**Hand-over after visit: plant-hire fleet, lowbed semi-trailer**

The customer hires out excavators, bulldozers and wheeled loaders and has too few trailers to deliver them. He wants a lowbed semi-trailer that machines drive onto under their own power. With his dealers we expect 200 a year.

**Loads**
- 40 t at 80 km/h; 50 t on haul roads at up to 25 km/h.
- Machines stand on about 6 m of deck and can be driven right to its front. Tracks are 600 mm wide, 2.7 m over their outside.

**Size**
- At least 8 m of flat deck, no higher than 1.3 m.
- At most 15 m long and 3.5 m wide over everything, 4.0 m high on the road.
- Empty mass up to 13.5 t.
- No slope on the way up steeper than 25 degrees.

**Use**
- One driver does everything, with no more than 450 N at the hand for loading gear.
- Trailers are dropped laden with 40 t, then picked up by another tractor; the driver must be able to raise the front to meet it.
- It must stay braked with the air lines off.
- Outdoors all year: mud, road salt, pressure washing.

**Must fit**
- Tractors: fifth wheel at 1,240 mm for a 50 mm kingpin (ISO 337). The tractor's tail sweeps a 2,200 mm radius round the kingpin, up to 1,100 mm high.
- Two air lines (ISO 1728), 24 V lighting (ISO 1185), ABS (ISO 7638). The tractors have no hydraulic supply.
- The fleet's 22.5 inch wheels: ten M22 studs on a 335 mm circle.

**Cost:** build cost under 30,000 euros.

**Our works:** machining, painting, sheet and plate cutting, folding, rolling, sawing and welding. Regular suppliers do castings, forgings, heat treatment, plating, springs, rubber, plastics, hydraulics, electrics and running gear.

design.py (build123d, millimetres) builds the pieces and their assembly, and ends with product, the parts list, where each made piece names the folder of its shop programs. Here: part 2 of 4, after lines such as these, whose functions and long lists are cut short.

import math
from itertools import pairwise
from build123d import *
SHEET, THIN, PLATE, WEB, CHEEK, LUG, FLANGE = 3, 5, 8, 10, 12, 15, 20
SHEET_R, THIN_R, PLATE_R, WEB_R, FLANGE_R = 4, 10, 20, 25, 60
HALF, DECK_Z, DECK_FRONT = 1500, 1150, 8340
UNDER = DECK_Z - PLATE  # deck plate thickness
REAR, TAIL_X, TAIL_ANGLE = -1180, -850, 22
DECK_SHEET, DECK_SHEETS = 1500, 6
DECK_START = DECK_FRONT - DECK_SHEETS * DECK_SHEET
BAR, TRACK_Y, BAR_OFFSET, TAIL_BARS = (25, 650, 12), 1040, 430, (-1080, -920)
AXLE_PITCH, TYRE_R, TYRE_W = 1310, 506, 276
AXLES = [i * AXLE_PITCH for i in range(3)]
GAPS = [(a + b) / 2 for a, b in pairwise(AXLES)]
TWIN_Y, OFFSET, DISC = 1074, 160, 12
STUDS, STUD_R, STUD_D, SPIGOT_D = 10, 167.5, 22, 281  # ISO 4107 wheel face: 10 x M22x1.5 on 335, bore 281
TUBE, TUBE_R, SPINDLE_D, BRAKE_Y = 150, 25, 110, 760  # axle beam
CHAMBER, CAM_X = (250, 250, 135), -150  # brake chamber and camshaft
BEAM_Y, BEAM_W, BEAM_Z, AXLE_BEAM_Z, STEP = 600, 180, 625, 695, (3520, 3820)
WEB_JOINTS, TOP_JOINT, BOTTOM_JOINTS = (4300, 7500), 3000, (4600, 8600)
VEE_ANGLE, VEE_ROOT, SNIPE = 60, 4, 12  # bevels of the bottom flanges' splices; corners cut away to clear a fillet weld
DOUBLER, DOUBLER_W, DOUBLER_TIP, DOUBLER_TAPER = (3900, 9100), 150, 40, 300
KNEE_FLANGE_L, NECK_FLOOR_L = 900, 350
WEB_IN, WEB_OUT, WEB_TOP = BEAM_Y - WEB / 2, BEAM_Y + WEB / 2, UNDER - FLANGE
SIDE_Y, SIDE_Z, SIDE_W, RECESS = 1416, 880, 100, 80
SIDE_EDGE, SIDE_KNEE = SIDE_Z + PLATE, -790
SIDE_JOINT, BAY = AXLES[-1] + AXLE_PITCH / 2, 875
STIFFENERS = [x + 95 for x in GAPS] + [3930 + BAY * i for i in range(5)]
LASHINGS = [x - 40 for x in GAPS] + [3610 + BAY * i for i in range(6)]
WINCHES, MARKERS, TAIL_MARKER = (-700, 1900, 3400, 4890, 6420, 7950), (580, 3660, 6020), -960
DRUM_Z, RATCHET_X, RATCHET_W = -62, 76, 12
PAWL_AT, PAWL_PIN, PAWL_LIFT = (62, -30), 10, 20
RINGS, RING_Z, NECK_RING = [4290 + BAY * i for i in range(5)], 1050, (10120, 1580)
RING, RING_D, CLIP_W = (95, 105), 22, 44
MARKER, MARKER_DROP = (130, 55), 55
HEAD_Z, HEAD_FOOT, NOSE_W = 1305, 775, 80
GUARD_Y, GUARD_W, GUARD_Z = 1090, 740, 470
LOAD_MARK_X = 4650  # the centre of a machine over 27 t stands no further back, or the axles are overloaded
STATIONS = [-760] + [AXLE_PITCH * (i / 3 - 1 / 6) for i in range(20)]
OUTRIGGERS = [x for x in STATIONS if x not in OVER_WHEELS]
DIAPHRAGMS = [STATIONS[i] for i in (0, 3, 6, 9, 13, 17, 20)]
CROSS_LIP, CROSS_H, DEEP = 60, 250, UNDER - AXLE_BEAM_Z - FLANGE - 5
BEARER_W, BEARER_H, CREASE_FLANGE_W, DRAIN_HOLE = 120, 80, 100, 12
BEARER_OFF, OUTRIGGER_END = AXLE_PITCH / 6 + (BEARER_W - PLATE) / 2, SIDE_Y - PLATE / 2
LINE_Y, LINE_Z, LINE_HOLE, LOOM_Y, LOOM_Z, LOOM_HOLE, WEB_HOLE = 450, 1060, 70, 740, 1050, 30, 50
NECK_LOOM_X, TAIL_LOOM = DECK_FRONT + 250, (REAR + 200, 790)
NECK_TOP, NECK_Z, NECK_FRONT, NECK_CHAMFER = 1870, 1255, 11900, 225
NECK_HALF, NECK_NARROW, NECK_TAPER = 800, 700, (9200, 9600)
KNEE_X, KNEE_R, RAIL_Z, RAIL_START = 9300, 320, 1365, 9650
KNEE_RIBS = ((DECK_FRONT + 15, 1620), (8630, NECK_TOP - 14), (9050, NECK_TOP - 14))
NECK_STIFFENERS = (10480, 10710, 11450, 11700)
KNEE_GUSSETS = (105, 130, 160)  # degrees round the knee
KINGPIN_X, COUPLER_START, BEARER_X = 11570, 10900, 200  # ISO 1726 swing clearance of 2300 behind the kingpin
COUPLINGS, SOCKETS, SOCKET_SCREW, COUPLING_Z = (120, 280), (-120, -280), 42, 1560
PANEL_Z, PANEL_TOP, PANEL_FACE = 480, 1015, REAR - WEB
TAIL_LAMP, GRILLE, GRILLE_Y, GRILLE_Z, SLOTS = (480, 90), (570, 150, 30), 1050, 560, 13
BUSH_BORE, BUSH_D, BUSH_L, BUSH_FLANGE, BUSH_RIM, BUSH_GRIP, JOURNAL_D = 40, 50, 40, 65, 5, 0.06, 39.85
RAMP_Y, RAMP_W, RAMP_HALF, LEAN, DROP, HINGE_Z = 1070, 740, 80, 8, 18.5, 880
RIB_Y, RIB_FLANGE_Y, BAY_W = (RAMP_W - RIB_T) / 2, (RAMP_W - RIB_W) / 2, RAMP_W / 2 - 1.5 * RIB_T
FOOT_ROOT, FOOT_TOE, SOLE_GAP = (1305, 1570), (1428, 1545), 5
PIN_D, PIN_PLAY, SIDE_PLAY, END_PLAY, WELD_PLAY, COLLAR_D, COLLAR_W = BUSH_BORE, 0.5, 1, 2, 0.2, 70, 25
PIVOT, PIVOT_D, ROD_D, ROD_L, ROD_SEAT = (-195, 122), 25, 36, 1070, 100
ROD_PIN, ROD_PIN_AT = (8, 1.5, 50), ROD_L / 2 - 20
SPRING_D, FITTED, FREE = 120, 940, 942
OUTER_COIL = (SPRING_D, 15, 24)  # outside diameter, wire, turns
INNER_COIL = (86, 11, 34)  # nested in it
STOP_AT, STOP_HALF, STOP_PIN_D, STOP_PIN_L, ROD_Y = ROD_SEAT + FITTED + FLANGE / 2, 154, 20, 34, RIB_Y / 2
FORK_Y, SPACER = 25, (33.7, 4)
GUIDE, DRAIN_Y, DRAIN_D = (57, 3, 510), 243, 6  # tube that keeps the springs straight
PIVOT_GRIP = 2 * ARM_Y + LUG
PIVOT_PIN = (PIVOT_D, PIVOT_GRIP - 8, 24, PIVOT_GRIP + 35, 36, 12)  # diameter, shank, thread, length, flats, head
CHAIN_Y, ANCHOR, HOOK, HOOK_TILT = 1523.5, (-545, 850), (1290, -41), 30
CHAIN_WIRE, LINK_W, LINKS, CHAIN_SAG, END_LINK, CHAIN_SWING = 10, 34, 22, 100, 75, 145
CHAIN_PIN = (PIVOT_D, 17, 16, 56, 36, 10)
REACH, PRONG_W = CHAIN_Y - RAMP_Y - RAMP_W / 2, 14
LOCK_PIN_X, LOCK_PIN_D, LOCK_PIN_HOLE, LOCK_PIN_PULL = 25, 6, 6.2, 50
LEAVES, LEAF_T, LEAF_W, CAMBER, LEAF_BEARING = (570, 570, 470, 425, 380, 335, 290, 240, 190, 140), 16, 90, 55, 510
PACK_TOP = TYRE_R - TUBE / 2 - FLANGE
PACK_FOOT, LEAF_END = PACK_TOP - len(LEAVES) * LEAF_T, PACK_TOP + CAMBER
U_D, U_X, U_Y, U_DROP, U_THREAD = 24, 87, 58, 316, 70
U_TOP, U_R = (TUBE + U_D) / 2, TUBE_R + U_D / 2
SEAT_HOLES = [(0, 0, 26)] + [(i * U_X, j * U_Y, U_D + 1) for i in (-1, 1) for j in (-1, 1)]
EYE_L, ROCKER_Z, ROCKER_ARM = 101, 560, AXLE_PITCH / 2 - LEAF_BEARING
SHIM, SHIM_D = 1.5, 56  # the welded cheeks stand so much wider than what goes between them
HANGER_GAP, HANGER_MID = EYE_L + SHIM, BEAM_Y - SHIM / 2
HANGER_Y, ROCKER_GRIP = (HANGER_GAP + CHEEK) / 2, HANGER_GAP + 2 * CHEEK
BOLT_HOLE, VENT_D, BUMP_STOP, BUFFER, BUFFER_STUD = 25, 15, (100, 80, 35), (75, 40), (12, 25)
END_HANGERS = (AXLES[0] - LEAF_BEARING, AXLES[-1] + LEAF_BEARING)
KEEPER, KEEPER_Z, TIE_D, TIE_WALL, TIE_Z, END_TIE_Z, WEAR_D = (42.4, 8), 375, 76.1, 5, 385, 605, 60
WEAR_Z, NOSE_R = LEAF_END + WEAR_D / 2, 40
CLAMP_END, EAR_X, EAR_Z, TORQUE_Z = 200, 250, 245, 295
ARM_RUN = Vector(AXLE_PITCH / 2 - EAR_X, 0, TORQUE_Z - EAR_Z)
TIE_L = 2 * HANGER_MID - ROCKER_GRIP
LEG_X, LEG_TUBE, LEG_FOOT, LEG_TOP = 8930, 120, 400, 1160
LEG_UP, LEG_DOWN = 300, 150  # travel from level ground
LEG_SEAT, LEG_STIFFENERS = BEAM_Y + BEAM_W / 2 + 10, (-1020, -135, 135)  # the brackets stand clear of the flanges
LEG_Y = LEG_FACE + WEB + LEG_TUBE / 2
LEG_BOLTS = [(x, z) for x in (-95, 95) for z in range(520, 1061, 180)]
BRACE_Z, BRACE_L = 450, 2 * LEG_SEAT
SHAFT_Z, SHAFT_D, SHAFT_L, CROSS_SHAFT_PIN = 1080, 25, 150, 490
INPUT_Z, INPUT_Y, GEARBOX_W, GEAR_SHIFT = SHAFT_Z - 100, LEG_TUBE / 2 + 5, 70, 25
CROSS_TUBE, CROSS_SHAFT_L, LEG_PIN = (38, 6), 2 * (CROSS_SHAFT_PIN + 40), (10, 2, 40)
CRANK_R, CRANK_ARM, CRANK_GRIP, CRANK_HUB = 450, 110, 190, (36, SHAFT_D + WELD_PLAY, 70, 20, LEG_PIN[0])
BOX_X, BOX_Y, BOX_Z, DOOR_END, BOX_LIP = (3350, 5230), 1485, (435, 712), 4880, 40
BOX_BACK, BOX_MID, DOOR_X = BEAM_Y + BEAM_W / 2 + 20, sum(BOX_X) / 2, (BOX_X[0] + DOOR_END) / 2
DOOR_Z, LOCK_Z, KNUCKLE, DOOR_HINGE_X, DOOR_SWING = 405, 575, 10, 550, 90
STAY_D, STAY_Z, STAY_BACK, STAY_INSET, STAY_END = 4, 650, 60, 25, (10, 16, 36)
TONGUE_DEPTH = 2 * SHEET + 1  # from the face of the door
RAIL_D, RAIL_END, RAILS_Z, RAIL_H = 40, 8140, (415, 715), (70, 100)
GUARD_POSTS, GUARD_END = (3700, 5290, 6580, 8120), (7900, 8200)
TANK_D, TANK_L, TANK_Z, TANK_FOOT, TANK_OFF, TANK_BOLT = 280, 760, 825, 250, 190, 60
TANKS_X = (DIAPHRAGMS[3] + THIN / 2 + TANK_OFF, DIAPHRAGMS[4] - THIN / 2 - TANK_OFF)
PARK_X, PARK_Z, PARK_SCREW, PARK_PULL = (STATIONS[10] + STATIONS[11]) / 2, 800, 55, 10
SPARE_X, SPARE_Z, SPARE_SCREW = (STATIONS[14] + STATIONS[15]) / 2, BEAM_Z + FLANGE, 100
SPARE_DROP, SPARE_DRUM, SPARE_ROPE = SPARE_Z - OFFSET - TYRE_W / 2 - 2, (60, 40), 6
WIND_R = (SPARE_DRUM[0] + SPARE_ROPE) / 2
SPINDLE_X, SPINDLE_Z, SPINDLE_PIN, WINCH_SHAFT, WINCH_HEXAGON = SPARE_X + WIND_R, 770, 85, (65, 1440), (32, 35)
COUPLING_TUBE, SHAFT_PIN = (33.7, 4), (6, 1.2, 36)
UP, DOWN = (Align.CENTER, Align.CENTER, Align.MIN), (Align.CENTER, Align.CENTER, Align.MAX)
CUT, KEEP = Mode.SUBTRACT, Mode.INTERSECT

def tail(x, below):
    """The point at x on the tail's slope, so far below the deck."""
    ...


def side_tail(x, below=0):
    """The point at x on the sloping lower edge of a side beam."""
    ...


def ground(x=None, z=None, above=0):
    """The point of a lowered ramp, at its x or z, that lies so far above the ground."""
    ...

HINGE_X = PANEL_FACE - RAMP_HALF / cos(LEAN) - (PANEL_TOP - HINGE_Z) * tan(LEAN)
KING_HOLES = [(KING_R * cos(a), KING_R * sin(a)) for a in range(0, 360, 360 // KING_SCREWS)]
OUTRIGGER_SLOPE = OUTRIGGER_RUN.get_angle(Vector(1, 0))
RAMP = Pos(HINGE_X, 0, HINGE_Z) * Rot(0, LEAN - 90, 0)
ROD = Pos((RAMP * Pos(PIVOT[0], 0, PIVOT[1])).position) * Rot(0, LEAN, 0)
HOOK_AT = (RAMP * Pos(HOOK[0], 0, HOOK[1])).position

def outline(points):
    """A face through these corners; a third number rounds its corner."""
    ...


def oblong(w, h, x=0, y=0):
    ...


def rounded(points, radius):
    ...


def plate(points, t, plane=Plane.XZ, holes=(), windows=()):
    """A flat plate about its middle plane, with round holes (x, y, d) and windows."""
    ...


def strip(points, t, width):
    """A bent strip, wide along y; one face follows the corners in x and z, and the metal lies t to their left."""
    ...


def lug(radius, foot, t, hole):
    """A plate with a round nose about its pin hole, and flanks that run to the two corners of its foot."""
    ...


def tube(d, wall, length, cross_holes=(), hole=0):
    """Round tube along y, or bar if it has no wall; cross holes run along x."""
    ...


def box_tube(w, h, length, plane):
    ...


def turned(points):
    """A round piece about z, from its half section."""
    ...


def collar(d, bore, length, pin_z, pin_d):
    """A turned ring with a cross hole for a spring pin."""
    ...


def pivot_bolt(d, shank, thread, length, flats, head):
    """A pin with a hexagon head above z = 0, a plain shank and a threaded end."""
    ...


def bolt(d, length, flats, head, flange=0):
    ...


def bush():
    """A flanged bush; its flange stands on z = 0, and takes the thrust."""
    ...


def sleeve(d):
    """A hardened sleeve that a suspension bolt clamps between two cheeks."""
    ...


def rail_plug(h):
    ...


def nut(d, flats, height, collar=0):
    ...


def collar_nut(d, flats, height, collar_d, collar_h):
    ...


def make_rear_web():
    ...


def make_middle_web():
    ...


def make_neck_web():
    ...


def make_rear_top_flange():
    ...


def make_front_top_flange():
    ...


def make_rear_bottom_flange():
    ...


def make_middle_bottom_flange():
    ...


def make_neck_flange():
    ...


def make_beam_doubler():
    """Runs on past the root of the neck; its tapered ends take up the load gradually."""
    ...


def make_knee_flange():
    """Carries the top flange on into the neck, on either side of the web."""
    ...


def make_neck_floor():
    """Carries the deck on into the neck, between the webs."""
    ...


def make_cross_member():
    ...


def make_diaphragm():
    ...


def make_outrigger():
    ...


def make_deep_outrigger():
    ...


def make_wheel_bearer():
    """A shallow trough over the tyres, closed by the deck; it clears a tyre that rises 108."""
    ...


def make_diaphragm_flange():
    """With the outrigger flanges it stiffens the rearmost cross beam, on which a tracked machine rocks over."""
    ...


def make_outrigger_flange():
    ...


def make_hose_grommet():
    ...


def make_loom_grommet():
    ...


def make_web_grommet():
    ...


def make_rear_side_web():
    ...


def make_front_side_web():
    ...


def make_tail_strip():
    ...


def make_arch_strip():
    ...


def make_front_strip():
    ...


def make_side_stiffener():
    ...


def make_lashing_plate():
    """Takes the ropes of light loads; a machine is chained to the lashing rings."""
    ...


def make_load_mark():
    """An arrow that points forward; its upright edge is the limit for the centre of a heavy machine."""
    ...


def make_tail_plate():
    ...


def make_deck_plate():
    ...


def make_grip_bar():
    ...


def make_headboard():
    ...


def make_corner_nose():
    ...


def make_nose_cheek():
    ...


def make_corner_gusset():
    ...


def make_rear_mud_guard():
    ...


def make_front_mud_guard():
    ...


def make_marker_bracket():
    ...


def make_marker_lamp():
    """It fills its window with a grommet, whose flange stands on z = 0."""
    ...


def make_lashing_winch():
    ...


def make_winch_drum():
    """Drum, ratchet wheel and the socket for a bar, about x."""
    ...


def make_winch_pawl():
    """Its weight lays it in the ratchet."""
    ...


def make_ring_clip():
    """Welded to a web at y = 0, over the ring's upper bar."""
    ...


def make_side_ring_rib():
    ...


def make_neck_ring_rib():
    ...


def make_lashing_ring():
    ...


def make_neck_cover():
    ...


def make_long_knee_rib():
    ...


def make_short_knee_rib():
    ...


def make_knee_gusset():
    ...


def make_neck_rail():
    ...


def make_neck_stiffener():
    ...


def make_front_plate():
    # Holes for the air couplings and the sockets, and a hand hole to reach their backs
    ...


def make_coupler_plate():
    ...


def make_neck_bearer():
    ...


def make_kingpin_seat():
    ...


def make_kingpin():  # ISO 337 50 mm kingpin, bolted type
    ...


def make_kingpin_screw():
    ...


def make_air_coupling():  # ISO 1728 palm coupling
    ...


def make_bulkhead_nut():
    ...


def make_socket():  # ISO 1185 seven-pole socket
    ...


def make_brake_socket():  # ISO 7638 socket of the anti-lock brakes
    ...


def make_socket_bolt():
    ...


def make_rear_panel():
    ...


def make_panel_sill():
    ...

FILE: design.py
def link(a, b, upright):
    """A chain link between two points in x and z."""
    way, pitch = (b - a).normalized(), (b - a).length
    with BuildPart() as part:
        with BuildLine():
            FilletPolyline(*oblong(pitch + CHAIN_WIRE - 2, LINK_W), radius=LINK_W / 2 - 1, close=True)
        with BuildSketch(Plane.YZ), Locations((LINK_W / 2, 0)):
            Circle(CHAIN_WIRE / 2)
        sweep()
    return Plane(((a + b).X / 2, 0, (a + b).Y / 2), (way.X, 0, way.Y), (0, 1, 0) if upright else (-way.Y, 0, way.X)) * part.part


def make_chain_pin():
    return pivot_bolt(*CHAIN_PIN)


def make_chain_nut():
    return nut(16, 24, 14.8, 4.8)


def make_pivot_pin():
    return pivot_bolt(*PIVOT_PIN)


def make_pivot_nut():
    return make_lock_nut()


def make_rod_fork():
    return lug(36, [(45, ROD_SEAT - WEB), (-45, ROD_SEAT - WEB)], WEB, SPACER[0] + PIN_PLAY)


def make_pivot_spacer():
    return tube(*SPACER, PIVOT_GRIP - 2 * LUG)


def make_spring_seat():
    with BuildPart() as part:
        Cylinder(SPRING_D / 2 + 3, WEB, align=DOWN)
        Hole((ROD_D + WELD_PLAY) / 2)
    return part.part


def make_guide_rod():
    return tube(ROD_D, 0, ROD_L, [-ROD_PIN_AT], ROD_PIN[0])


def make_rod_pin():
    """Keeps the rod and its springs in the stop when the pivot pin is out."""
    return tube(*ROD_PIN)


def make_guide_tube():
    return tube(*GUIDE, [DRAIN_Y], DRAIN_D)


def coil(d, wire, _turns):
    with BuildPart() as part:
        Cylinder(d / 2, FITTED, align=UP)
        Hole(d / 2 - wire)
    return part.part


def make_outer_spring():
    return coil(*OUTER_COIL)


def make_inner_spring():
    return coil(*INNER_COIL)


def make_cross_pin():
    return tube(8, 1.5, COLLAR_D)


# ---- Suspension

def vent(x, z):
    """The hole that vents and drains a tie, whose middle is at x and z."""
    return x, z - TIE_D / 2 + TIE_WALL + VENT_D / 2, VENT_D


def make_rear_hanger():
    return plate([(-150, AXLE_BEAM_Z), (-55, KEEPER_Z - 45, 40), (55, KEEPER_Z - 45, 40), (150, AXLE_BEAM_Z)], CHEEK,
                 holes=[(0, KEEPER_Z, BOLT_HOLE), (0, WEAR_Z, BOLT_HOLE), vent(0, END_TIE_Z)])


def make_middle_hanger():
    half = [(50, TORQUE_Z - 45, 45), (200, KEEPER_Z - 30, 40), (200, AXLE_BEAM_Z)]
    return plate(half + [(-x, *rest) for x, *rest in half[::-1]], CHEEK,
                 holes=[(0, ROCKER_Z, BOLT_HOLE), vent(0, TIE_Z), (0, TORQUE_Z, BOLT_HOLE),
                        (-ROCKER_ARM, KEEPER_Z, BOLT_HOLE), (ROCKER_ARM, KEEPER_Z, BOLT_HOLE)])


def make_front_hanger():
    return plate([(-150, AXLE_BEAM_Z), (-55, KEEPER_Z - 30, 40), (ROCKER_ARM - 45, TORQUE_Z - 45, 45), (ROCKER_ARM + 55, TORQUE_Z - 45, 40),
                  (220, AXLE_BEAM_Z)], CHEEK,
                 holes=[(0, KEEPER_Z, BOLT_HOLE), (0, WEAR_Z, BOLT_HOLE), vent(ROCKER_ARM, TIE_Z), (ROCKER_ARM, TORQUE_Z, BOLT_HOLE)])


def make_hanger_tie():
    return tube(TIE_D, TIE_WALL, TIE_L)


def make_keeper_spacer():
    return tube(*KEEPER, EYE_L)


def make_shim():
    return tube(SHIM_D, (SHIM_D - BOLT_HOLE) / 2, SHIM)


def make_bump_stop():
    with BuildPart() as part:
        Box(*BUMP_STOP, align=DOWN)
        Hole(BUFFER_STUD[0] / 2)
    return part.part


def make_bump_buffer():
    (d, high), (stud, length) = BUFFER, BUFFER_STUD
    return turned([(0, -high), (d / 2, -high, 8), (d / 2, 0), (stud / 2, 0), (stud / 2, length), (0, length)])


def make_wear_bar():
    return sleeve(WEAR_D)


def make_equalizer():
    pad = LEAF_END + NOSE_R - ROCKER_Z
    with BuildPart() as part:
        with BuildSketch(Plane.XZ) as sketch:
            add(outline([(-ROCKER_ARM, pad - 15), (ROCKER_ARM, pad - 15), (ROCKER_ARM, pad + 35), (0, 64, 70), (-ROCKER_ARM, pad + 35)]))
            with Locations((-ROCKER_ARM, pad), (ROCKER_ARM, pad)):
                Circle(NOSE_R)
            fillet(sketch.vertices().filter_by(lambda v: v.Y < pad and abs(v.X) < ROCKER_ARM), 30)
            Circle(BUSH_D / 2, mode=CUT)
        extrude(amount=LEAF_W / 2, both=True)
    return part.part


def make_equalizer_bush():
    return bush()


def make_equalizer_sleeve():
    return sleeve(JOURNAL_D)


def make_equalizer_bolt():
    return make_suspension_bolt()


def make_equalizer_nut():
    return make_lock_nut()


def make_leaf_pack():
    top = [(-LEAVES[0], CAMBER), (-420, CAMBER, 300), (-170, 0, 300), (170, 0, 300), (420, CAMBER, 300), (LEAVES[0], CAMBER)]
    with BuildPart() as part:
        for i, half in enumerate(LEAVES):
            with BuildSketch(Plane.XZ):
                add(outline([(x, z - i * LEAF_T, *r) for x, z, *r in top] + [(x, z - (i + 1) * LEAF_T, *r) for x, z, *r in top[::-1]]))
                Rectangle(2 * half, 400, mode=KEEP)
            extrude(amount=LEAF_W / 2, both=True)
        with Locations((0, 0, (PACK_FOOT - PACK_TOP) / 2)):
            Cylinder(12.5, PACK_TOP - PACK_FOOT + 30)  # centre bolt
    return part.part


def make_axle_seat():
    return plate(rounded(oblong(260, 190), 20), FLANGE, Plane.XY, SEAT_HOLES)


def make_clamp_plate():
    return plate(rounded(oblong(CLAMP_END + 130, 190, (CLAMP_END - 130) / 2), 20), FLANGE, Plane.XY, SEAT_HOLES)


def make_torque_ear():
    """Stands on the clamp plate beside the leaves, and reaches down over its front edge."""
    edge, top = CLAMP_END - EAR_X, PACK_FOOT - EAR_Z
    return plate([(edge - 85, top), (edge, top), (edge, -40), (40, -40, 38), (40, 45, 38), (edge - 50, 45)], CHEEK, holes=[(0, 0, BOLT_HOLE)])


def make_u_bolt():
    with BuildPart() as part:
        with BuildLine(Plane.XZ):
            FilletPolyline((-U_X, -U_DROP), (-U_X, U_TOP), (U_X, U_TOP), (U_X, -U_DROP), radius=U_R)
        with BuildSketch(Plane.XY.offset(-U_DROP)), Locations((-U_X, 0)):
            Circle(U_D / 2)
        sweep()
    return part.part


def torque_arm(adjustable):
    length = ARM_RUN.length
    with BuildPart() as part:
        with Locations(Pos(length / 2, 0, 0) * Rot(0, 90, 0)):
            Cylinder(21, length - 50)
            if adjustable:
                Cylinder(28, length / 2)
        with Locations((0, 0, 0), (length, 0, 0)):
            Cylinder(35, EYE_L - 20, rotation=(90, 0, 0))
            Cylinder(22, EYE_L, rotation=(90, 0, 0))
            Cylinder(12.25, EYE_L, rotation=(90, 0, 0), mode=CUT)
    return part.part


def make_fixed_torque_arm():
    return torque_arm(False)


def make_adjustable_torque_arm():
    return torque_arm(True)


def make_suspension_bolt():
    return bolt(24, 180, 36, 15)


def make_u_bolt_nut():
    return collar_nut(U_D, 36, 36, 45, 6)


def make_lock_nut():
    return nut(24, 36, 21.5, 5.5)


# ---- Axles and wheels

def make_axle_beam():
    x, y, z = CHAMBER
    with BuildPart() as part:
        with BuildSketch(Plane.XZ):
            RectangleRounded(TUBE, TUBE, TUBE_R)
        extrude(amount=BRAKE_Y, both=True)
        Cylinder(SPINDLE_D / 2, 2 * (TWIN_Y + 100), rotation=(90, 0, 0))
        for s in (-1, 1):
            with Locations((0, s * (BRAKE_Y + 11), 0)):
                Cylinder(220, 22, rotation=(90, 0, 0))  # dust shield
            with Locations((CAM_X, s * (BRAKE_Y + y - 20) / 2, 0)):
                Cylinder(19, BRAKE_Y - y + 40, rotation=(90, 0, 0))  # camshaft
            with Locations((CAM_X, s * y, z / 2)):
                Box(50, 26, z + 60)  # slack adjuster
            with Locations(Pos(0, s * y, z) * Rot(0, 90, 0)):
                Cylinder(8, -2 * CAM_X)  # push rod
            with Locations(Pos(x, s * y, z) * Rot(0, 90, 0)):
                Cylinder(95, 280)  # type 30/30 spring chamber
            with Locations((90, s * y, z / 2 + 20)):
                Box(42, 130, z + 80)  # its bracket
    return part.part

def make_hub():
    with BuildPart() as part:
        add(turned([(SPINDLE_D / 2 + 0.1, -291), (228, -291), (228, -130), (195, -40), (195, -DISC), (SPIGOT_D / 2 - 0.1, -DISC),
                    (SPIGOT_D / 2 - 0.1, 25), (105, 35), (95, 150, 15),
                    (62, 155), (60, 215, 8), (45, 215), (43, 208), (20, 208), (18, 218), (0, 218), (0, 101), (SPINDLE_D / 2 + 0.1, 101)]))
        with Locations((0, 0, -DISC)), PolarLocations(STUD_R, STUDS):
            Cylinder(STUD_D / 2, 62, align=UP)
    return part.part

def make_wheel():
    """22.5 x 8.25 disc wheel; z = 0 is the face at which twins meet."""
    rim = [(298.5, 118), (298.5, 108), (286, 105), (280, 72), (260, 55)]
    inner = [(254, 58), (274, 76), (279, 104), (284, 112), (290, 112), (292, 118)]
    with BuildPart() as part:
        add(turned([(r, OFFSET + z) for r, z in rim] + [(r, OFFSET - z) for r, z in rim[::-1] + inner[::-1]] + [(r, OFFSET + z) for r, z in inner]))
        add(turned([(SPIGOT_D / 2, 0), (208, 0), (256, 105), (256, 140), (246, 140), (246, 110), (200, DISC), (SPIGOT_D / 2, DISC)]))
        with PolarLocations(STUD_R, STUDS):
            Hole(13)
        with Locations((0, 0, 58)), PolarLocations(228, STUDS, start_angle=180 / STUDS):
            Cylinder(24, 40, rotation=(0, 115, 0), mode=CUT)
    return part.part


def make_tyre():
    half = TYRE_W / 2
    skin = [(280, 72), (286, 105), (298.5, 108), (305, 120), (395, half + 4, 220), (TYRE_R, half - 22, 25)]
    hollow = [(TYRE_R - 30, half - 42), (395, half - 16), (305, 95)]
    with BuildPart() as part:
        add(turned([(r, OFFSET + z, *f) for r, z, *f in skin] + [(r, OFFSET - z, *f) for r, z, *f in skin[::-1] + hollow[::-1]]
                   + [(r, OFFSET + z, *f) for r, z, *f in hollow]))
        for z in (-66, -22, 22, 66):
            add(turned(oblong(24, 10, TYRE_R, OFFSET + z)), mode=CUT)
    return part.part


def make_wheel_nut():
    return collar_nut(STUD_D, 32, 28, 46, 7)


def make_spare_carrier():
    return plate(oblong(120, 2 * WEB_IN), FLANGE, Plane.XY, holes=[(0, 0, 50)] + [(0, s * SPARE_SCREW, 16) for s in (-1, 1)])


def make_spare_winch():
    """Stands on the carrier at z = 0, and draws the wheel up against it."""
    high, (d, wide) = SPINDLE_Z - SPARE_Z - FLANGE, SPARE_DRUM
    with BuildPart() as part:
        add(plate([(-60, 0), (60, 0), (WIND_R + 55, high - 40), (WIND_R + 55, high + 55, 50), (WIND_R - 55, high + 55, 50)], 90))
        with Locations((0, 0, WEB / 2)):
            add(plate(oblong(120, 2 * SPARE_SCREW + 50), WEB, Plane.XY, holes=[(0, s * SPARE_SCREW, 17.5) for s in (-1, 1)]))
        Box(40, wide, high, align=UP, mode=CUT)
        with Locations(Pos(WIND_R, 0, high) * Rot(-90, 0, 0)):
            Cylinder(d / 2 + 2 * SPARE_ROPE, wide + 0.4, mode=CUT)
            Cylinder(SHAFT_D / 2 + 0.1, 90, mode=CUT)
    return part.part


def make_winch_spindle():
    d, wide = SPARE_DRUM
    with BuildPart() as part:
        with Locations((0, SPINDLE_PIN - 52, 0)):
            add(tube(SHAFT_D, 0, 144, [52], SHAFT_PIN[0]))
        add(tube(d, 0, wide))
        with Locations(*[(0, s * (wide - SHEET) / 2, 0) for s in (-1, 1)]):
            add(tube(d + 3 * SPARE_ROPE, 0, SHEET))
    return part.part


def make_spare_hanger():
    """Hangs on the winch's rope, and lifts the wheel by its disc, centred in the bore; tilted."""
    with BuildPart() as part:
        with BuildSketch(Plane.XY.offset(-DISC)):
            SlotOverall(SPIGOT_D + 70, 80)
        extrude(amount=-CHEEK)
        add(turned([(0, -DISC), (SPIGOT_D / 2 - 0.5, -DISC), (SPIGOT_D / 2 - 0.5, -6), (SPIGOT_D / 2 - 5, -2), (15, -2), (12, 30), (0, 30)]))
        Box(2 * SPIGOT_D, 80, 100, mode=KEEP)
    return part.part


def make_winch_shaft():
    length = WINCH_SHAFT[1] - WINCH_SHAFT[0]
    return tube(*COUPLING_TUBE, length, [SPINDLE_PIN - sum(WINCH_SHAFT) / 2], SHAFT_PIN[0])


def make_winch_hexagon():  # takes the wheel-nut spanner
    with BuildPart() as part:
        with BuildSketch():
            RegularPolygon(WINCH_HEXAGON[0] / 2, 6, major_radius=False)
        extrude(amount=WINCH_HEXAGON[1])
    return part.part


def make_shaft_lug():
    return lug(32, [(40, SIDE_Z - SPINDLE_Z), (-40, SIDE_Z - SPINDLE_Z)], PLATE, COUPLING_TUBE[0] + 1)


def make_spare_bolt():
    return bolt(16, 30, 24, 15.2, 35)


def make_air_tank():
    r, half = TANK_D / 2, TANK_L / 2
    with BuildPart() as part:
        add(Rot(90, 0, 0) * turned([(0, -half), (r, -half, 70), (r, half, 70), (0, half)]))
        with Locations((0, -TANK_FOOT, 0), (0, TANK_FOOT, 0)):
            add(plate([(-TANK_OFF, -85), (-TANK_OFF, 85), (LUG - TANK_OFF, 85), (LUG - TANK_OFF, 30), (-r + 10, 30), (-r + 10, -30),
                       (LUG - TANK_OFF, -30), (LUG - TANK_OFF, -85)], 50))
        with Locations(*[Plane.YZ.offset(-TANK_OFF) * Pos(y, z) for y in (-TANK_FOOT, TANK_FOOT) for z in (-TANK_BOLT, TANK_BOLT)]):
            Cylinder(6, 2 * LUG, mode=CUT)
        Cylinder(10, r + 35, align=DOWN)  # drain valve
        with Locations(Plane.YZ.offset(r + 10)):
            Cylinder(20, 30, align=DOWN)
            Hole(11, 24)
    return part.part


def make_relay_valve():
    with BuildPart() as part:
        add(turned([(0, -18), (11, -18), (11, 0), (18, 0), (18, 25), (0, 25)]))
        with Locations((0, 0, 25)):
            Box(110, 110, 100, align=UP)
    return part.part


def make_brake_modulator():
    with BuildPart() as part:
        add(make_relay_valve())
        with Locations((0, 0, 45)):
            Box(80, 200, 70, align=UP)
    return part.part


def make_valve_bracket():
    return plate([(-80, -50, 15), (80, -50, 15), (80, SIDE_EDGE - PARK_Z), (-80, SIDE_EDGE - PARK_Z)], PLATE,
                 holes=[(0, 0, 50)] + [(s * PARK_SCREW, 0, 8) for s in (-1, 1)])


def make_park_valve():
    with BuildPart() as part:
        with BuildSketch():
            SlotCenterToCenter(2 * PARK_SCREW, 40)
            with Locations((-PARK_SCREW, 0), (PARK_SCREW, 0)):
                Circle(4.5, mode=CUT)
        extrude(amount=CHEEK)
        Box(70, 70, 50, align=UP)
        with Locations((0, 0, 50)):
            Hole(5.05, 35)
    return part.part


def make_park_knob():
    return turned([(0, 15), (5, 15), (5, 65), (20, 68), (20, 80, 5), (0, 80)])


def make_valve_bolt():
    return make_socket_bolt()


def make_tank_bolt():
    return bolt(12, 20, 18, 11.5, 26)


# ---- Landing gear

def make_leg_bracket():
    stay, low = LEG_STIFFENERS[0] - 30, BEAM_Z + FLANGE + 15
    return plate([(stay, 770), (stay, BEAM_Z - 15), (-150, 400), (150, 400), (150, UNDER), (-150, UNDER), (-150, low, 60), (stay + 150, low, 60),
                  (stay + 70, 770)], LUG, holes=[(x, z, 14) for x, z in LEG_BOLTS] + [(0, SHAFT_Z, WEB_HOLE), vent(0, BRACE_Z)])


def make_leg_stiffener():
    """Carries a leg bracket on the web; it stops short of the tension flange."""
    low = BEAM_Z + FLANGE + 20
    return plate([(WEB_OUT, low), (LEG_SEAT, low), (LEG_SEAT, WEB_TOP), (WEB_OUT + SNIPE, WEB_TOP), (WEB_OUT, WEB_TOP - SNIPE)], LUG, Plane.YZ)


def make_leg_brace():
    return tube(TIE_D, TIE_WALL, BRACE_L)


def make_slave_housing():
    """The left leg has no gearbox: the cross shaft drives it."""
    with BuildPart() as part:
        with BuildSketch(Plane.XY.offset(LEG_FOOT)):
            RectangleRounded(LEG_TUBE, LEG_TUBE, 10)
        extrude(amount=LEG_TOP - LEG_FOOT)
        with BuildSketch(Plane.XY.offset(LEG_FOOT)):
            Rectangle(LEG_TUBE - 14, LEG_TUBE - 14)
        extrude(amount=SHAFT_Z - 30 - LEG_FOOT, mode=CUT)
        with Locations((0, -(LEG_TUBE + WEB) / 2, 0)):
            add(plate(oblong(250, 660, 0, 800), WEB, holes=[(x, z, 15.5) for x, z in LEG_BOLTS]))
        with Locations(Pos(0, INPUT_Y, SHAFT_Z) * Rot(90, 0, 0)):
            Cylinder(SHAFT_D / 2 + 0.1, SHAFT_L, align=UP, mode=CUT)
    return part.part


def make_leg_housing():
    with BuildPart() as part:
        add(make_slave_housing())
        with Locations((0, (LEG_TUBE + GEARBOX_W) / 2, (SHAFT_Z + INPUT_Z) / 2)):
            add(plate(rounded(oblong(130, 240), 60), GEARBOX_W))
        with Locations(Pos(0, INPUT_Y, SHAFT_Z) * Rot(90, 0, 0), Pos(0, INPUT_Y, INPUT_Z) * Rot(-90, 0, 0)):
            Cylinder(SHAFT_D / 2 + 0.1, GEARBOX_W, align=UP, mode=CUT)
    return part.part


def make_leg_ram():
    with BuildPart() as part:
        Box(LEG_TUBE - 15, LEG_TUBE - 15, SHAFT_Z - 30 - LEG_UP, align=UP)
        Box(190, 180, 12, align=UP)
        with BuildSketch(Plane.XY.offset(12)):
            Rectangle(170, 160)
        with BuildSketch(Plane.XY.offset(LEG_FOOT - LEG_UP - 5)):
            Rectangle(LEG_TUBE, LEG_TUBE)
        loft()
    return part.part


def make_leg_bolt():
    return bolt(14, 25, 21, 12.8, 30)


def make_leg_shaft():
    """The gearbox's output, which turns the leg's screw and the cross shaft."""
    length = LEG_Y + INPUT_Y - CROSS_SHAFT_PIN + 20
    return Pos(0, INPUT_Y - length / 2, 0) * tube(SHAFT_D, 0, length, [20 - length / 2], LEG_PIN[0])


def make_leg_input():
    """Pulled out with the crank for high gear, pushed in for low."""
    return tube(SHAFT_D, 0, SHAFT_L, [SHAFT_L / 2 - CRANK_HUB[3]], LEG_PIN[0])


def make_cross_shaft():
    return tube(*CROSS_TUBE, CROSS_SHAFT_L, (-CROSS_SHAFT_PIN, CROSS_SHAFT_PIN), LEG_PIN[0])


def make_leg_pin():
    return tube(*LEG_PIN)


def make_shaft_pin():
    return tube(*SHAFT_PIN)


def make_crank_hub():
    return collar(*CRANK_HUB)


def make_crank():
    with BuildPart() as part:
        with BuildLine(Plane.YZ):
            FilletPolyline((0, 0), (-CRANK_ARM, 0), (-CRANK_ARM, -CRANK_R), (-CRANK_ARM - CRANK_GRIP, -CRANK_R), radius=2 * SHAFT_D)
        with BuildSketch(Plane.XZ):
            Circle(SHAFT_D / 2)
        sweep()
    return part.part


# ---- Toolbox and side guards

def make_box_floor():
    """Its front edge is folded up as a sill, and each compartment has a drain."""
    length, radius = BOX_X[1] - BOX_X[0], SHEET_R + SHEET
    with BuildPart() as part:
        add(strip([(BOX_Y, BOX_Z[0] + BOX_LIP), (BOX_Y, BOX_Z[0], radius), (BOX_BACK, BOX_Z[0], radius), (BOX_BACK, BOX_Z[1] - SHEET)], -SHEET, length))
        with Locations(*[(BOX_BACK + 40, s * (length / 2 - 40), BOX_Z[0]) for s in (-1, 1)]):
            Hole(DRAIN_HOLE / 2)
    return part.part


def make_box_roof():
    return strip([(BOX_BACK, BOX_Z[1]), (BOX_Y, BOX_Z[1], SHEET_R + SHEET), (BOX_Y, BOX_Z[1] - BOX_LIP)], -SHEET, BOX_X[1] - BOX_X[0])


def make_box_wall():
    low, high, back, lip = BOX_Z[0] + SHEET, BOX_Z[1] - SHEET, BOX_BACK + SHEET, BOX_Z[1] - BOX_LIP
    front, sill = BOX_Y - SHEET, BOX_Z[0] + BOX_LIP
    return plate([(back, low, SHEET_R), (front, low, SHEET_R), (front, sill), (BOX_Y, sill), (BOX_Y, lip), (front, lip), (front, high, SHEET_R),
                  (back, high)], SHEET)


def make_box_front():
    return plate([(DOOR_END + 4, DOOR_Z), (BOX_X[1], DOOR_Z), (BOX_X[1], BOX_Z[1]), (DOOR_END + 4, BOX_Z[1])], SHEET,
                 windows=[rounded(oblong(170, 120, 5070, 555), 10)])


def make_box_door():
    return plate(rounded(oblong(DOOR_END - BOX_X[0], BOX_Z[1] - DOOR_Z, 0, (BOX_Z[1] + DOOR_Z) / 2 - LOCK_Z), 3), SHEET, holes=[(0, 0, 22.5)])


def make_door_stay():
    """A wire rope from the door to the roof; it hangs in a loop while the door is shut."""
    top, sag = BOX_Z[1] - SHEET - STAY_Z, -155
    with BuildPart() as part:
        with BuildLine(Plane.YZ):
            FilletPolyline((2, 0), (28, 0), (28, sag), (STAY_BACK, sag), (STAY_BACK, top - 2), radius=[10, 15, 15])
        with BuildSketch(Plane.XZ.offset(-2)):
            Circle(STAY_D / 2)
        sweep()
    return part.part


def make_stay_end():
    d, length, foot = STAY_END
    return turned([(0, 0), (foot / 2, 0), (foot / 2, SHEET), (d / 2, SHEET), (d / 2, length), (STAY_D / 2, length), (STAY_D / 2, 2), (0, 2)])


def make_hinge_knuckle():
    with BuildPart() as part:
        with Locations(Rot(0, 90, 0)):
            Cylinder(8, 50, align=DOWN)
            Cylinder(4.9, 40, align=UP)
        with Locations((-25, 0, 0)):
            Box(50, 6, KNUCKLE, align=UP)
    return part.part


def make_hinge_barrel():
    with BuildPart() as part:
        with Locations((25.3, 0, 0)):
            Box(50, 6, KNUCKLE, align=UP)
            Cylinder(8, 50, rotation=(0, 90, 0))
        Cylinder(5, 84, rotation=(0, 90, 0), mode=CUT)
    return part.part


def make_lock_case():
    with BuildPart() as part:
        with BuildSketch():
            RectangleRounded(130, 120, 12)
        extrude(amount=4)
        Cylinder(11, TONGUE_DEPTH - 0.2, align=DOWN)
        Hole(7.1)
    return part.part


def make_lock_handle():
    with BuildPart() as part:
        add(turned([(0, -24), (4, -24), (4, -TONGUE_DEPTH), (7, -TONGUE_DEPTH), (7, 4), (14, 4), (14, 12), (0, 12)]))
        with Locations((0, 0, -TONGUE_DEPTH)):
            Box(9, 9, THIN - 0.2, align=DOWN)
        with BuildSketch(Plane.XY.offset(10)):
            SlotOverall(90, 18, rotation=90)
        extrude(amount=10)
    return part.part


def make_lock_tongue():
    return plate(rounded(oblong(28, BOX_Z[1] - 15 - LOCK_Z + 14, 0, (BOX_Z[1] - 15 - LOCK_Z - 14) / 2), 12), THIN, windows=[oblong(9.2, 9.2)])


def make_tongue_nut():
    return nut(8, 13, 6.8, 2.4)


def make_box_post():
    return box_tube(RAIL_D, RAIL_D, SIDE_Z - BOX_Z[1], Plane.XY)


def make_box_hanger():
    return box_tube(RAIL_D, RAIL_D, UNDER - CROSS_H + 80 - BOX_Z[1], Plane.XY)


def make_guard_post():
    return box_tube(RAIL_D, RAIL_D, SIDE_Z - RAILS_Z[0], Plane.XY)


def make_right_lower_rail():
    return box_tube(RAIL_D, RAIL_H[0], RAIL_END - BOX_X[1], Plane.YZ)


def make_right_upper_rail():
    return box_tube(RAIL_D, RAIL_H[1], RAIL_END - BOX_X[1], Plane.YZ)


def make_left_lower_rail():
    return box_tube(RAIL_D, RAIL_H[0], RAIL_END - BOX_X[0], Plane.YZ)


def make_left_upper_rail():
    return box_tube(RAIL_D, RAIL_H[1], RAIL_END - BOX_X[0], Plane.YZ)


def make_lower_rail_plug():
    return rail_plug(RAIL_H[0])


def make_upper_rail_plug():
    return rail_plug(RAIL_H[1])


def make_guard_end():
    return strip([(GUARD_END[0] - GUARD_END[1], 0), (0, 0, 40), (0, -120)], SHEET, RAILS_Z[1] - RAILS_Z[0])


# ---- Places

RIGHT, LEFT = SIDES = (-1, 1)
COPIES, BOXES, STAND = {}, {}, Rot(0, 0, 90)


def stood(*point):
    """A point or direction of the layout, as the trailer stands."""
    x, y, z = Vector(*point)
    return Vector(-y, x, z)


def put(make, places):
    """Copies of a piece; they are also noted by its name."""
    piece, kind = make(), make.__name__[5:].replace("_", " ").capitalize()
    COPIES[kind] = [place * piece for place in places]
    BOXES[kind] = [copy.bounding_box(optimal=False) for copy in COPIES[kind]]
    return [STAND * place * piece for place in places]


def pair(xs, y, z=0, turn=Rot()):
    """At each x, a place on the right and one on the left, turned alike."""
    return [Pos(x, s * y, z) * turn for x in xs for s in SIDES]


def facing(xs, y, z=0, tilt=0):
    """Like pair, with the piece's +y pointing outward on both sides."""
    return [Pos(x, s * y, z) * Rot(0, tilt, 0) * Rot(0, 0, 90 - 90 * s) for x in xs for s in SIDES]


def within(places, inner):
    return [a * b for a in places for b in inner]


def across(xs, ys, z=0, turn=Rot()):
    return [Pos(x, y, z) * turn for x in xs for y in ys]


def names(kinds, side=0):
    """The names of all copies of these pieces, or of those on one side."""
    return [f"{kind}-{i}" for kind in kinds.split(", ") for i, box in enumerate(BOXES[kind], 1) if not side or side * box.center().Y > 1]


def touch(a, b):
    """Whether the copies of these two names meet on more than an edge."""
    (kind, i), (other, j) = a.split("-"), b.split("-")
    one, two = BOXES[kind][int(i) - 1], BOXES[other][int(j) - 1]
    shared = sorted(min(p, q) - max(r, s) for p, q, r, s in zip(one.max, two.max, one.min, two.min))
    return shared[0] > -1 and shared[1] > 1 and COPIES[kind][int(i) - 1].distance_to(COPIES[other][int(j) - 1]) < 0.6


def seams(table, how):
    """A join wherever a copy of the pieces on the left of the table touches one of those on the right."""
    pairs = {tuple(sorted((a, b))) for kinds, others in table.items() for b in names(others) for a in names(kinds) if a != b}
    return [[a, b, how] for a, b in sorted(pairs) if touch(a, b)]


def share(kinds, i, parts):
    """The names in the i-th of so many equal shares of these pieces' copies."""
    sizes = {kind: len(COPIES[kind]) // parts for kind in kinds.split(", ")}
    return [name for kind, size in sizes.items() for name in names(kind)[i * size:(i + 1) * size]]


def step(copies, way, travel):
    return {"put": copies, "from": stood(way), "travel": travel}


def steps(kinds, way, travel, side=0):
    """A step for each piece, with all its copies."""
    return [step(names(kind, side), way, travel) for kind in kinds.split(", ")]


def from_sides(kinds, travel, way=1):
    return [one for kind in kinds.split(", ") for s in SIDES for one in steps(kind, (0, way * s, 0), travel, s)]


def one_by_one(copies, way, travel):
    return [step([name], way, travel) for name in copies]


def group(name, built, way, travel):
    """Steps that build something aside, and the step that puts it on."""
    return [{"group": name, "steps": built}, step(["@" + name], way, travel)]


def line(d, colour, *points):
    """A hose or cable on the frame; at each point it runs along whichever of its two stretches lies squarer to the frame."""
    runs = [(Vector(b) - Vector(a)).normalized() for a, b in pairwise(points)]
    ways = [max(runs[max(i - 1, 0):i + 1], key=lambda run: max(map(abs, run))) for i in range(len(points))]
    return {"d": d, "finish": colour + " rubber", "through": [["frame", stood(p), stood(way)] for p, way in zip(points, ways)]}


def joint(name, at, axis, **more):
    """A hinge on the frame, unless more says otherwise; it moves the body of its own name."""
    return {"name": name, "type": "hinge", "on": "frame", "moves": name, "at": stood(at), "axis": stood(axis), **more}


def bought(name, finish, material="steel", **more):
    return {"bought": name, "finish": finish, "material": material, **more}


def screw(name, d, pitch, length, shank=0):
    return bought(name, "zinc steel", threads=[thread(d, pitch, (0, 0, -shank), (0, 0, -length))])


def thread(d, pitch, start, end, male=True):
    return {"male": male, "d": d, "pitch": pitch, "from": list(start), "to": list(end)}


OUT, IN, ALONG_X, BACK, FLIP = Rot(-90, 0, 0), Rot(90, 0, 0), Rot(0, 0, 90), Rot(0, -90, 0), Rot(180, 0, 0)
RAMPS = [Pos(0, s * RAMP_Y, 0) * RAMP for s in SIDES]
RODS = [Pos(0, s * RAMP_Y + b * ROD_Y, 0) * ROD for s in SIDES for b in SIDES]
HUBS = within(facing(AXLES, TWIN_Y, TYRE_R), [OUT])
WHEELS = within(HUBS, [Rot(0, 180, 0), Rot()]) + [Pos(SPARE_X, 0, SPARE_Z) * Rot(180, 0, 90)]

if __name__ == "__main__":
    ribs, rib_flanges, cheeks = (-RIB_Y, 0, RIB_Y), (-RIB_FLANGE_Y, 0, RIB_FLANGE_Y), (-HANGER_Y, HANGER_Y)
    springs = pair(AXLES, BEAM_Y)
    hinges, hinge_pins = pair([HINGE_X], RAMP_Y, HINGE_Z), facing([HINGE_X], RAMP_Y, HINGE_Z)
    rod_pivots, stops = [Pos(rod.position) for rod in RODS], within(RODS, [Pos(0, 0, STOP_AT)])

    to_knee = [Rot(0, math.degrees(math.atan2(z - NECK_Z - FLANGE + KNEE_R, KNEE_X + KNEE_R - x)), 0) for x, z in KNEE_RIBS]
    knee_ribs = [[Pos(x, s * WEB_OUT, z) * turn * Rot(90 - 90 * s, 0, 0) for s in SIDES] for (x, z), turn in zip(KNEE_RIBS, to_knee)]

    marker_top = side_tail(TAIL_MARKER, PLATE)[1]
    markers = within(facing([TAIL_MARKER], HALF - 12, marker_top, -TAIL_ANGLE) + facing(MARKERS, HALF - 12, SIDE_Z), [Pos(0, 0, -MARKER_DROP)])
    keepers = [END_HANGERS[0], *[x + s * ROCKER_ARM for x in GAPS for s in SIDES], END_HANGERS[1]]
    hanger_bolts = [at for xs, z in ((keepers, KEEPER_Z), (END_HANGERS, WEAR_Z), ([a + EAR_X for a in AXLES], EAR_Z),
                                     ([a + AXLE_PITCH / 2 for a in AXLES], TORQUE_Z)) for at in facing(xs, HANGER_MID, z)]
    torque_arms = [Pos(a + EAR_X, 0, EAR_Z) * Rot(0, -ARM_RUN.get_angle(Vector(1, 0, 0)), 0) for a in AXLES]
    winches = [Pos(x, s * (HALF - SIDE_W / 2), SIDE_Z) * Rot(0, 0, 90 + 90 * s) for x in WINCHES for s in SIDES]
    drums, pawls = within(winches, [Pos(0, 0, DRUM_Z)]), within(winches, [Pos(RATCHET_X + RATCHET_W / 2, *PAWL_AT)])
    clips = facing(RINGS, HALF - RECESS, RING_Z) + facing(NECK_RING[:1], WEB_OUT, NECK_RING[1])
    rings = within(clips, [Pos(0, RING_D / 2 + 2, 0)])
    tail_lamps, crease_x = pair([REAR], GRILLE_Y, GRILLE_Z, BACK * ALONG_X), STATIONS[0] - CREASE_FLANGE_W / 2
    spare, spindle = Pos(SPARE_X, 0, SPARE_Z), Pos(SPINDLE_X, 0, SPINDLE_Z)
    park_valve = Pos(PARK_X, HALF - SIDE_W, PARK_Z) * OUT
    crank = Pos(LEG_X, -LEG_Y - INPUT_Y - SHAFT_L, INPUT_Z)
    tanks = [Pos(TANKS_X[0], 0, TANK_Z), Pos(TANKS_X[1], 0, TANK_Z) * Rot(0, 0, 180)]
    tank_bolts = within(tanks, [Pos(-TANK_OFF - THIN, y, z) * BACK for y in (-TANK_FOOT, TANK_FOOT) for z in (-TANK_BOLT, TANK_BOLT)])
    legs = facing([LEG_X], LEG_Y)
    leg_bolts = within(legs, [Pos(x, -LEG_TUBE / 2, z) * OUT for x, z in LEG_BOLTS])
    front = Pos(NECK_FRONT + LUG, 0, COUPLING_Z) * Rot(0, 90, 0)
    kingpin = Pos(KINGPIN_X, 0, NECK_Z - LUG)
    toe = ground(sum(FOOT_TOE) / 2 + 4, above=SOLE_GAP + PLATE / 2)
    box, lock = Rot(0, 0, -90), Pos(DOOR_X, -BOX_Y - SHEET, LOCK_Z) * Rot(90, 0, 0)
    door_hinges = [Pos(DOOR_X + s * DOOR_HINGE_X, KNUCKLE - BOX_Y, BOX_Z[0] - KNUCKLE) for s in SIDES]
    stays = across((BOX_X[0] + STAY_INSET, DOOR_END - STAY_INSET), [-BOX_Y], STAY_Z)
    rail_y, rail_z = BOX_Y - RAIL_D / 2, (RAILS_Z[0] + RAIL_H[0] / 2, RAILS_Z[1] - RAIL_H[1] / 2)
    hooks = [Pos(HOOK_AT.X, s * (RAMP_Y + RAMP_W / 2), HOOK_AT.Z) * Rot(0, -HOOK_TILT, 0) * Rot(90 - 90 * s, 0, 0) for s in SIDES]
    lock_pins = within(hooks, [Pos(LOCK_PIN_X, REACH + PRONG_W / 2, 0) * OUT])
    rockers, rocker_bolts = facing(GAPS, BEAM_Y, ROCKER_Z), facing(GAPS, HANGER_MID, ROCKER_Z)
    ties = [Pos(END_HANGERS[0], 0, END_TIE_Z)] + across([a + AXLE_PITCH / 2 for a in AXLES], [0], TIE_Z)
    knees = within(pair([KNEE_X + KNEE_R], BEAM_Y, NECK_Z + FLANGE - KNEE_R), [Rot(0, -a, 0) * Pos(KNEE_R, 0, 0) for a in KNEE_GUSSETS])
    rail_ends = pair([RAIL_END], rail_y) + [Pos(BOX_X[0], rail_y, 0) * Rot(0, 0, 180)]
    assembly = Compound(children=[
        *put(make_rear_web, pair([0], BEAM_Y)),  # Rear web
        *put(make_middle_web, pair([sum(WEB_JOINTS) / 2], BEAM_Y, (WEB_TOP + BEAM_Z + FLANGE) / 2)),  # Middle web
        *put(make_neck_web, pair([0], BEAM_Y)),  # Neck web
        *put(make_rear_top_flange, pair([0], BEAM_Y)),  # Rear top flange
        *put(make_front_top_flange, pair([(DECK_FRONT + WEB + TOP_JOINT) / 2], BEAM_Y, UNDER - FLANGE / 2)),  # Front top flange
        *put(make_rear_bottom_flange, pair([0], BEAM_Y)),  # Rear bottom flange
        *put(make_middle_bottom_flange, pair([0], BEAM_Y)),  # Middle bottom flange
        *put(make_neck_flange, pair([0], BEAM_Y)),  # Neck flange
        *put(make_beam_doubler, pair([sum(DOUBLER) / 2], BEAM_Y, BEAM_Z - CHEEK / 2)),  # Beam doubler
        *put(make_knee_flange, within(pair([DECK_FRONT + WEB + KNEE_FLANGE_L / 2], BEAM_Y, UNDER - FLANGE / 2),
                                      pair([0], (BEAM_W + WEB) / 4))),  # Knee flange
        *put(make_neck_floor, [Pos(DECK_FRONT + WEB + NECK_FLOOR_L / 2, 0, DECK_Z - PLATE / 2)]),  # Neck floor
        *put(make_cross_member, [Pos(x, 0, UNDER) for x in STATIONS if x not in DIAPHRAGMS]),  # Cross member
        *put(make_diaphragm, [Pos(x, 0, UNDER) for x in DIAPHRAGMS]),  # Diaphragm
        *put(make_outrigger, facing([x for x in OUTRIGGERS if x not in DIAPHRAGMS], 0, UNDER)),  # Outrigger
        *put(make_deep_outrigger, facing(DIAPHRAGMS, 0, UNDER)),  # Deep outrigger
        *put(make_wheel_bearer, facing([a + s * BEARER_OFF for a in AXLES for s in SIDES], WEB_OUT, UNDER)),  # Wheel bearer
        *put(make_diaphragm_flange, [Pos(crease_x - THIN / 2, 0, UNDER - DEEP + 20)]),  # Diaphragm flange
        *put(make_outrigger_flange, within(facing([crease_x - PLATE / 2], (WEB_OUT + OUTRIGGER_END) / 2, UNDER - (DEEP + CROSS_H) / 2 + 20 + LUG / 2),
                                           [Rot(OUTRIGGER_SLOPE, 0, 0)])),  # Outrigger flange
        *put(make_hose_grommet, pair([x - THIN / 2 for x in STATIONS[3:10]], LINE_Y, LINE_Z, BACK)
             + across([x - THIN / 2 for x in STATIONS[11:]], [LINE_Y], LINE_Z, BACK)),  # Hose grommet
        *put(make_loom_grommet, pair([x - PLATE / 2 for x in OUTRIGGERS], LOOM_Y, LOOM_Z, BACK)),  # Loom grommet
        *put(make_web_grommet, within(facing([NECK_LOOM_X], WEB_OUT, LOOM_Z) + facing(TAIL_LOOM[:1], WEB_OUT, TAIL_LOOM[1]), [OUT])
             + [Pos(PARK_X, WEB_OUT, PARK_Z) * OUT] + pair([DECK_FRONT], LOOM_Y, LOOM_Z, BACK)),  # Web grommet
        *put(make_rear_side_web, pair([0], SIDE_Y)),  # Rear side web
        *put(make_front_side_web, pair([(DECK_FRONT + SIDE_JOINT) / 2], SIDE_Y, (UNDER + SIDE_EDGE) / 2)),  # Front side web
        *put(make_tail_strip, pair([0], HALF - SIDE_W / 2)),  # Tail strip
        *put(make_arch_strip, pair(AXLES, HALF - SIDE_W / 2)),  # Arch strip
        *put(make_front_strip, pair([(DECK_FRONT + SIDE_JOINT) / 2], HALF - SIDE_W / 2, SIDE_Z + PLATE / 2)),  # Front strip
        *put(make_side_stiffener, facing(STIFFENERS, HALF - RECESS, SIDE_EDGE)),  # Side stiffener
        *put(make_lashing_plate, facing(LASHINGS, HALF - RECESS, SIDE_EDGE)),  # Lashing plate
        *put(make_load_mark, pair([LOAD_MARK_X], HALF - RECESS + SHEET / 2, (UNDER + SIDE_EDGE) / 2)),  # Load mark
        *put(make_tail_plate, [Pos()]),  # Tail plate
        *put(make_deck_plate, [Pos(DECK_START + (i + 0.5) * DECK_SHEET, 0, DECK_Z - PLATE / 2) for i in range(DECK_SHEETS)]),  # Deck plate
        *put(make_grip_bar, pair([a + s * BAR_OFFSET for a in AXLES for s in SIDES], TRACK_Y, DECK_Z)
             + [at for x in TAIL_BARS for at in pair([x], TRACK_Y, tail(x, 0)[1], Rot(0, -TAIL_ANGLE, 0))]),  # Grip bar
        *put(make_headboard, facing([DECK_FRONT + WEB / 2], 0)),  # Headboard
        *put(make_corner_nose, pair([DECK_FRONT + WEB], HALF - NOSE_W / 2)),  # Corner nose
        *put(make_nose_cheek, pair([DECK_FRONT + WEB], HALF - 20)),  # Nose cheek
        *put(make_corner_gusset, pair([0], HALF - PLATE)),  # Corner gusset
        *put(make_rear_mud_guard, pair([STATIONS[0] + PLATE / 2], GUARD_Y)),  # Rear mud guard
        *put(make_front_mud_guard, pair([SIDE_JOINT - PLATE / 2], GUARD_Y, 0, Rot(0, 0, 180))),  # Front mud guard
        *put(make_marker_bracket, markers),  # Marker bracket
        *put(make_marker_lamp, within(markers, [OUT])),  # Marker lamp
        *put(make_lashing_winch, winches),  # Lashing winch
        *put(make_winch_drum, drums),  # Winch drum
        *put(make_winch_pawl, pawls),  # Winch pawl
        *put(make_ring_clip, clips),  # Ring clip
        *put(make_lashing_ring, rings),  # Lashing ring
        *put(make_side_ring_rib, facing(RINGS, SIDE_Y - PLATE / 2, UNDER)),  # Side ring rib
        *put(make_neck_ring_rib, facing(NECK_RING[:1], WEB_IN, NECK_TOP - WEB)),  # Neck ring rib
        *put(make_neck_cover, [Pos()]),  # Neck cover
        *put(make_long_knee_rib, knee_ribs[0] + knee_ribs[1]),  # Long knee rib
        *put(make_short_knee_rib, knee_ribs[2]),  # Short knee rib
        *put(make_knee_gusset, within(knees, [Pos(0, s * WEB / 2, 0) * Rot(90 - 90 * s, 0, 0) for s in SIDES])),  # Knee gusset
        *put(make_neck_rail, pair([(NECK_FRONT + RAIL_START) / 2], (NECK_NARROW + WEB_OUT) / 2, RAIL_Z + PLATE / 2)),  # Neck rail
        *put(make_neck_stiffener, pair(NECK_STIFFENERS, (NECK_NARROW + WEB_OUT - 10) / 2, (NECK_TOP - WEB + RAIL_Z + PLATE) / 2)),  # Neck stiffener
        *put(make_front_plate, [Pos(NECK_FRONT + LUG / 2, 0, 0)]),  # Front plate
        *put(make_coupler_plate, [Pos(KINGPIN_X, 0, NECK_Z - LUG / 2)]),  # Coupler plate
        *put(make_neck_bearer, [Pos(KINGPIN_X + s * BEARER_X, 0, NECK_Z) for s in SIDES]),  # Neck bearer
        *put(make_kingpin_seat, [Pos(KINGPIN_X, 0, NECK_Z + FLANGE / 2)]),  # Kingpin seat
        *put(make_kingpin, [kingpin]),  # Kingpin
        *put(make_kingpin_screw, [kingpin * Pos(x, y) * Rot(180, 0, 0) for x, y in KING_HOLES]),  # Kingpin screw
        *put(make_air_coupling, [front * Pos(0, y) for y in COUPLINGS]),  # Air coupling
        *put(make_bulkhead_nut, [front * Pos(0, y, -LUG) * FLIP for y in COUPLINGS]),  # Bulkhead nut
        *put(make_socket, [front * Pos(0, SOCKETS[0]) * ALONG_X]),  # Socket
        *put(make_brake_socket, [front * Pos(0, SOCKETS[1]) * ALONG_X]),  # Brake socket
        *put(make_socket_bolt, [front * Pos(0, y + s * SOCKET_SCREW, 5) for y in SOCKETS for s in SIDES]),  # Socket bolt
        *put(make_rear_panel, [Pos(REAR - WEB / 2, 0, 0)]),  # Rear panel
        *put(make_panel_sill, [Pos(PANEL_FACE + 25, 0, PANEL_Z - PLATE / 2)]),  # Panel sill
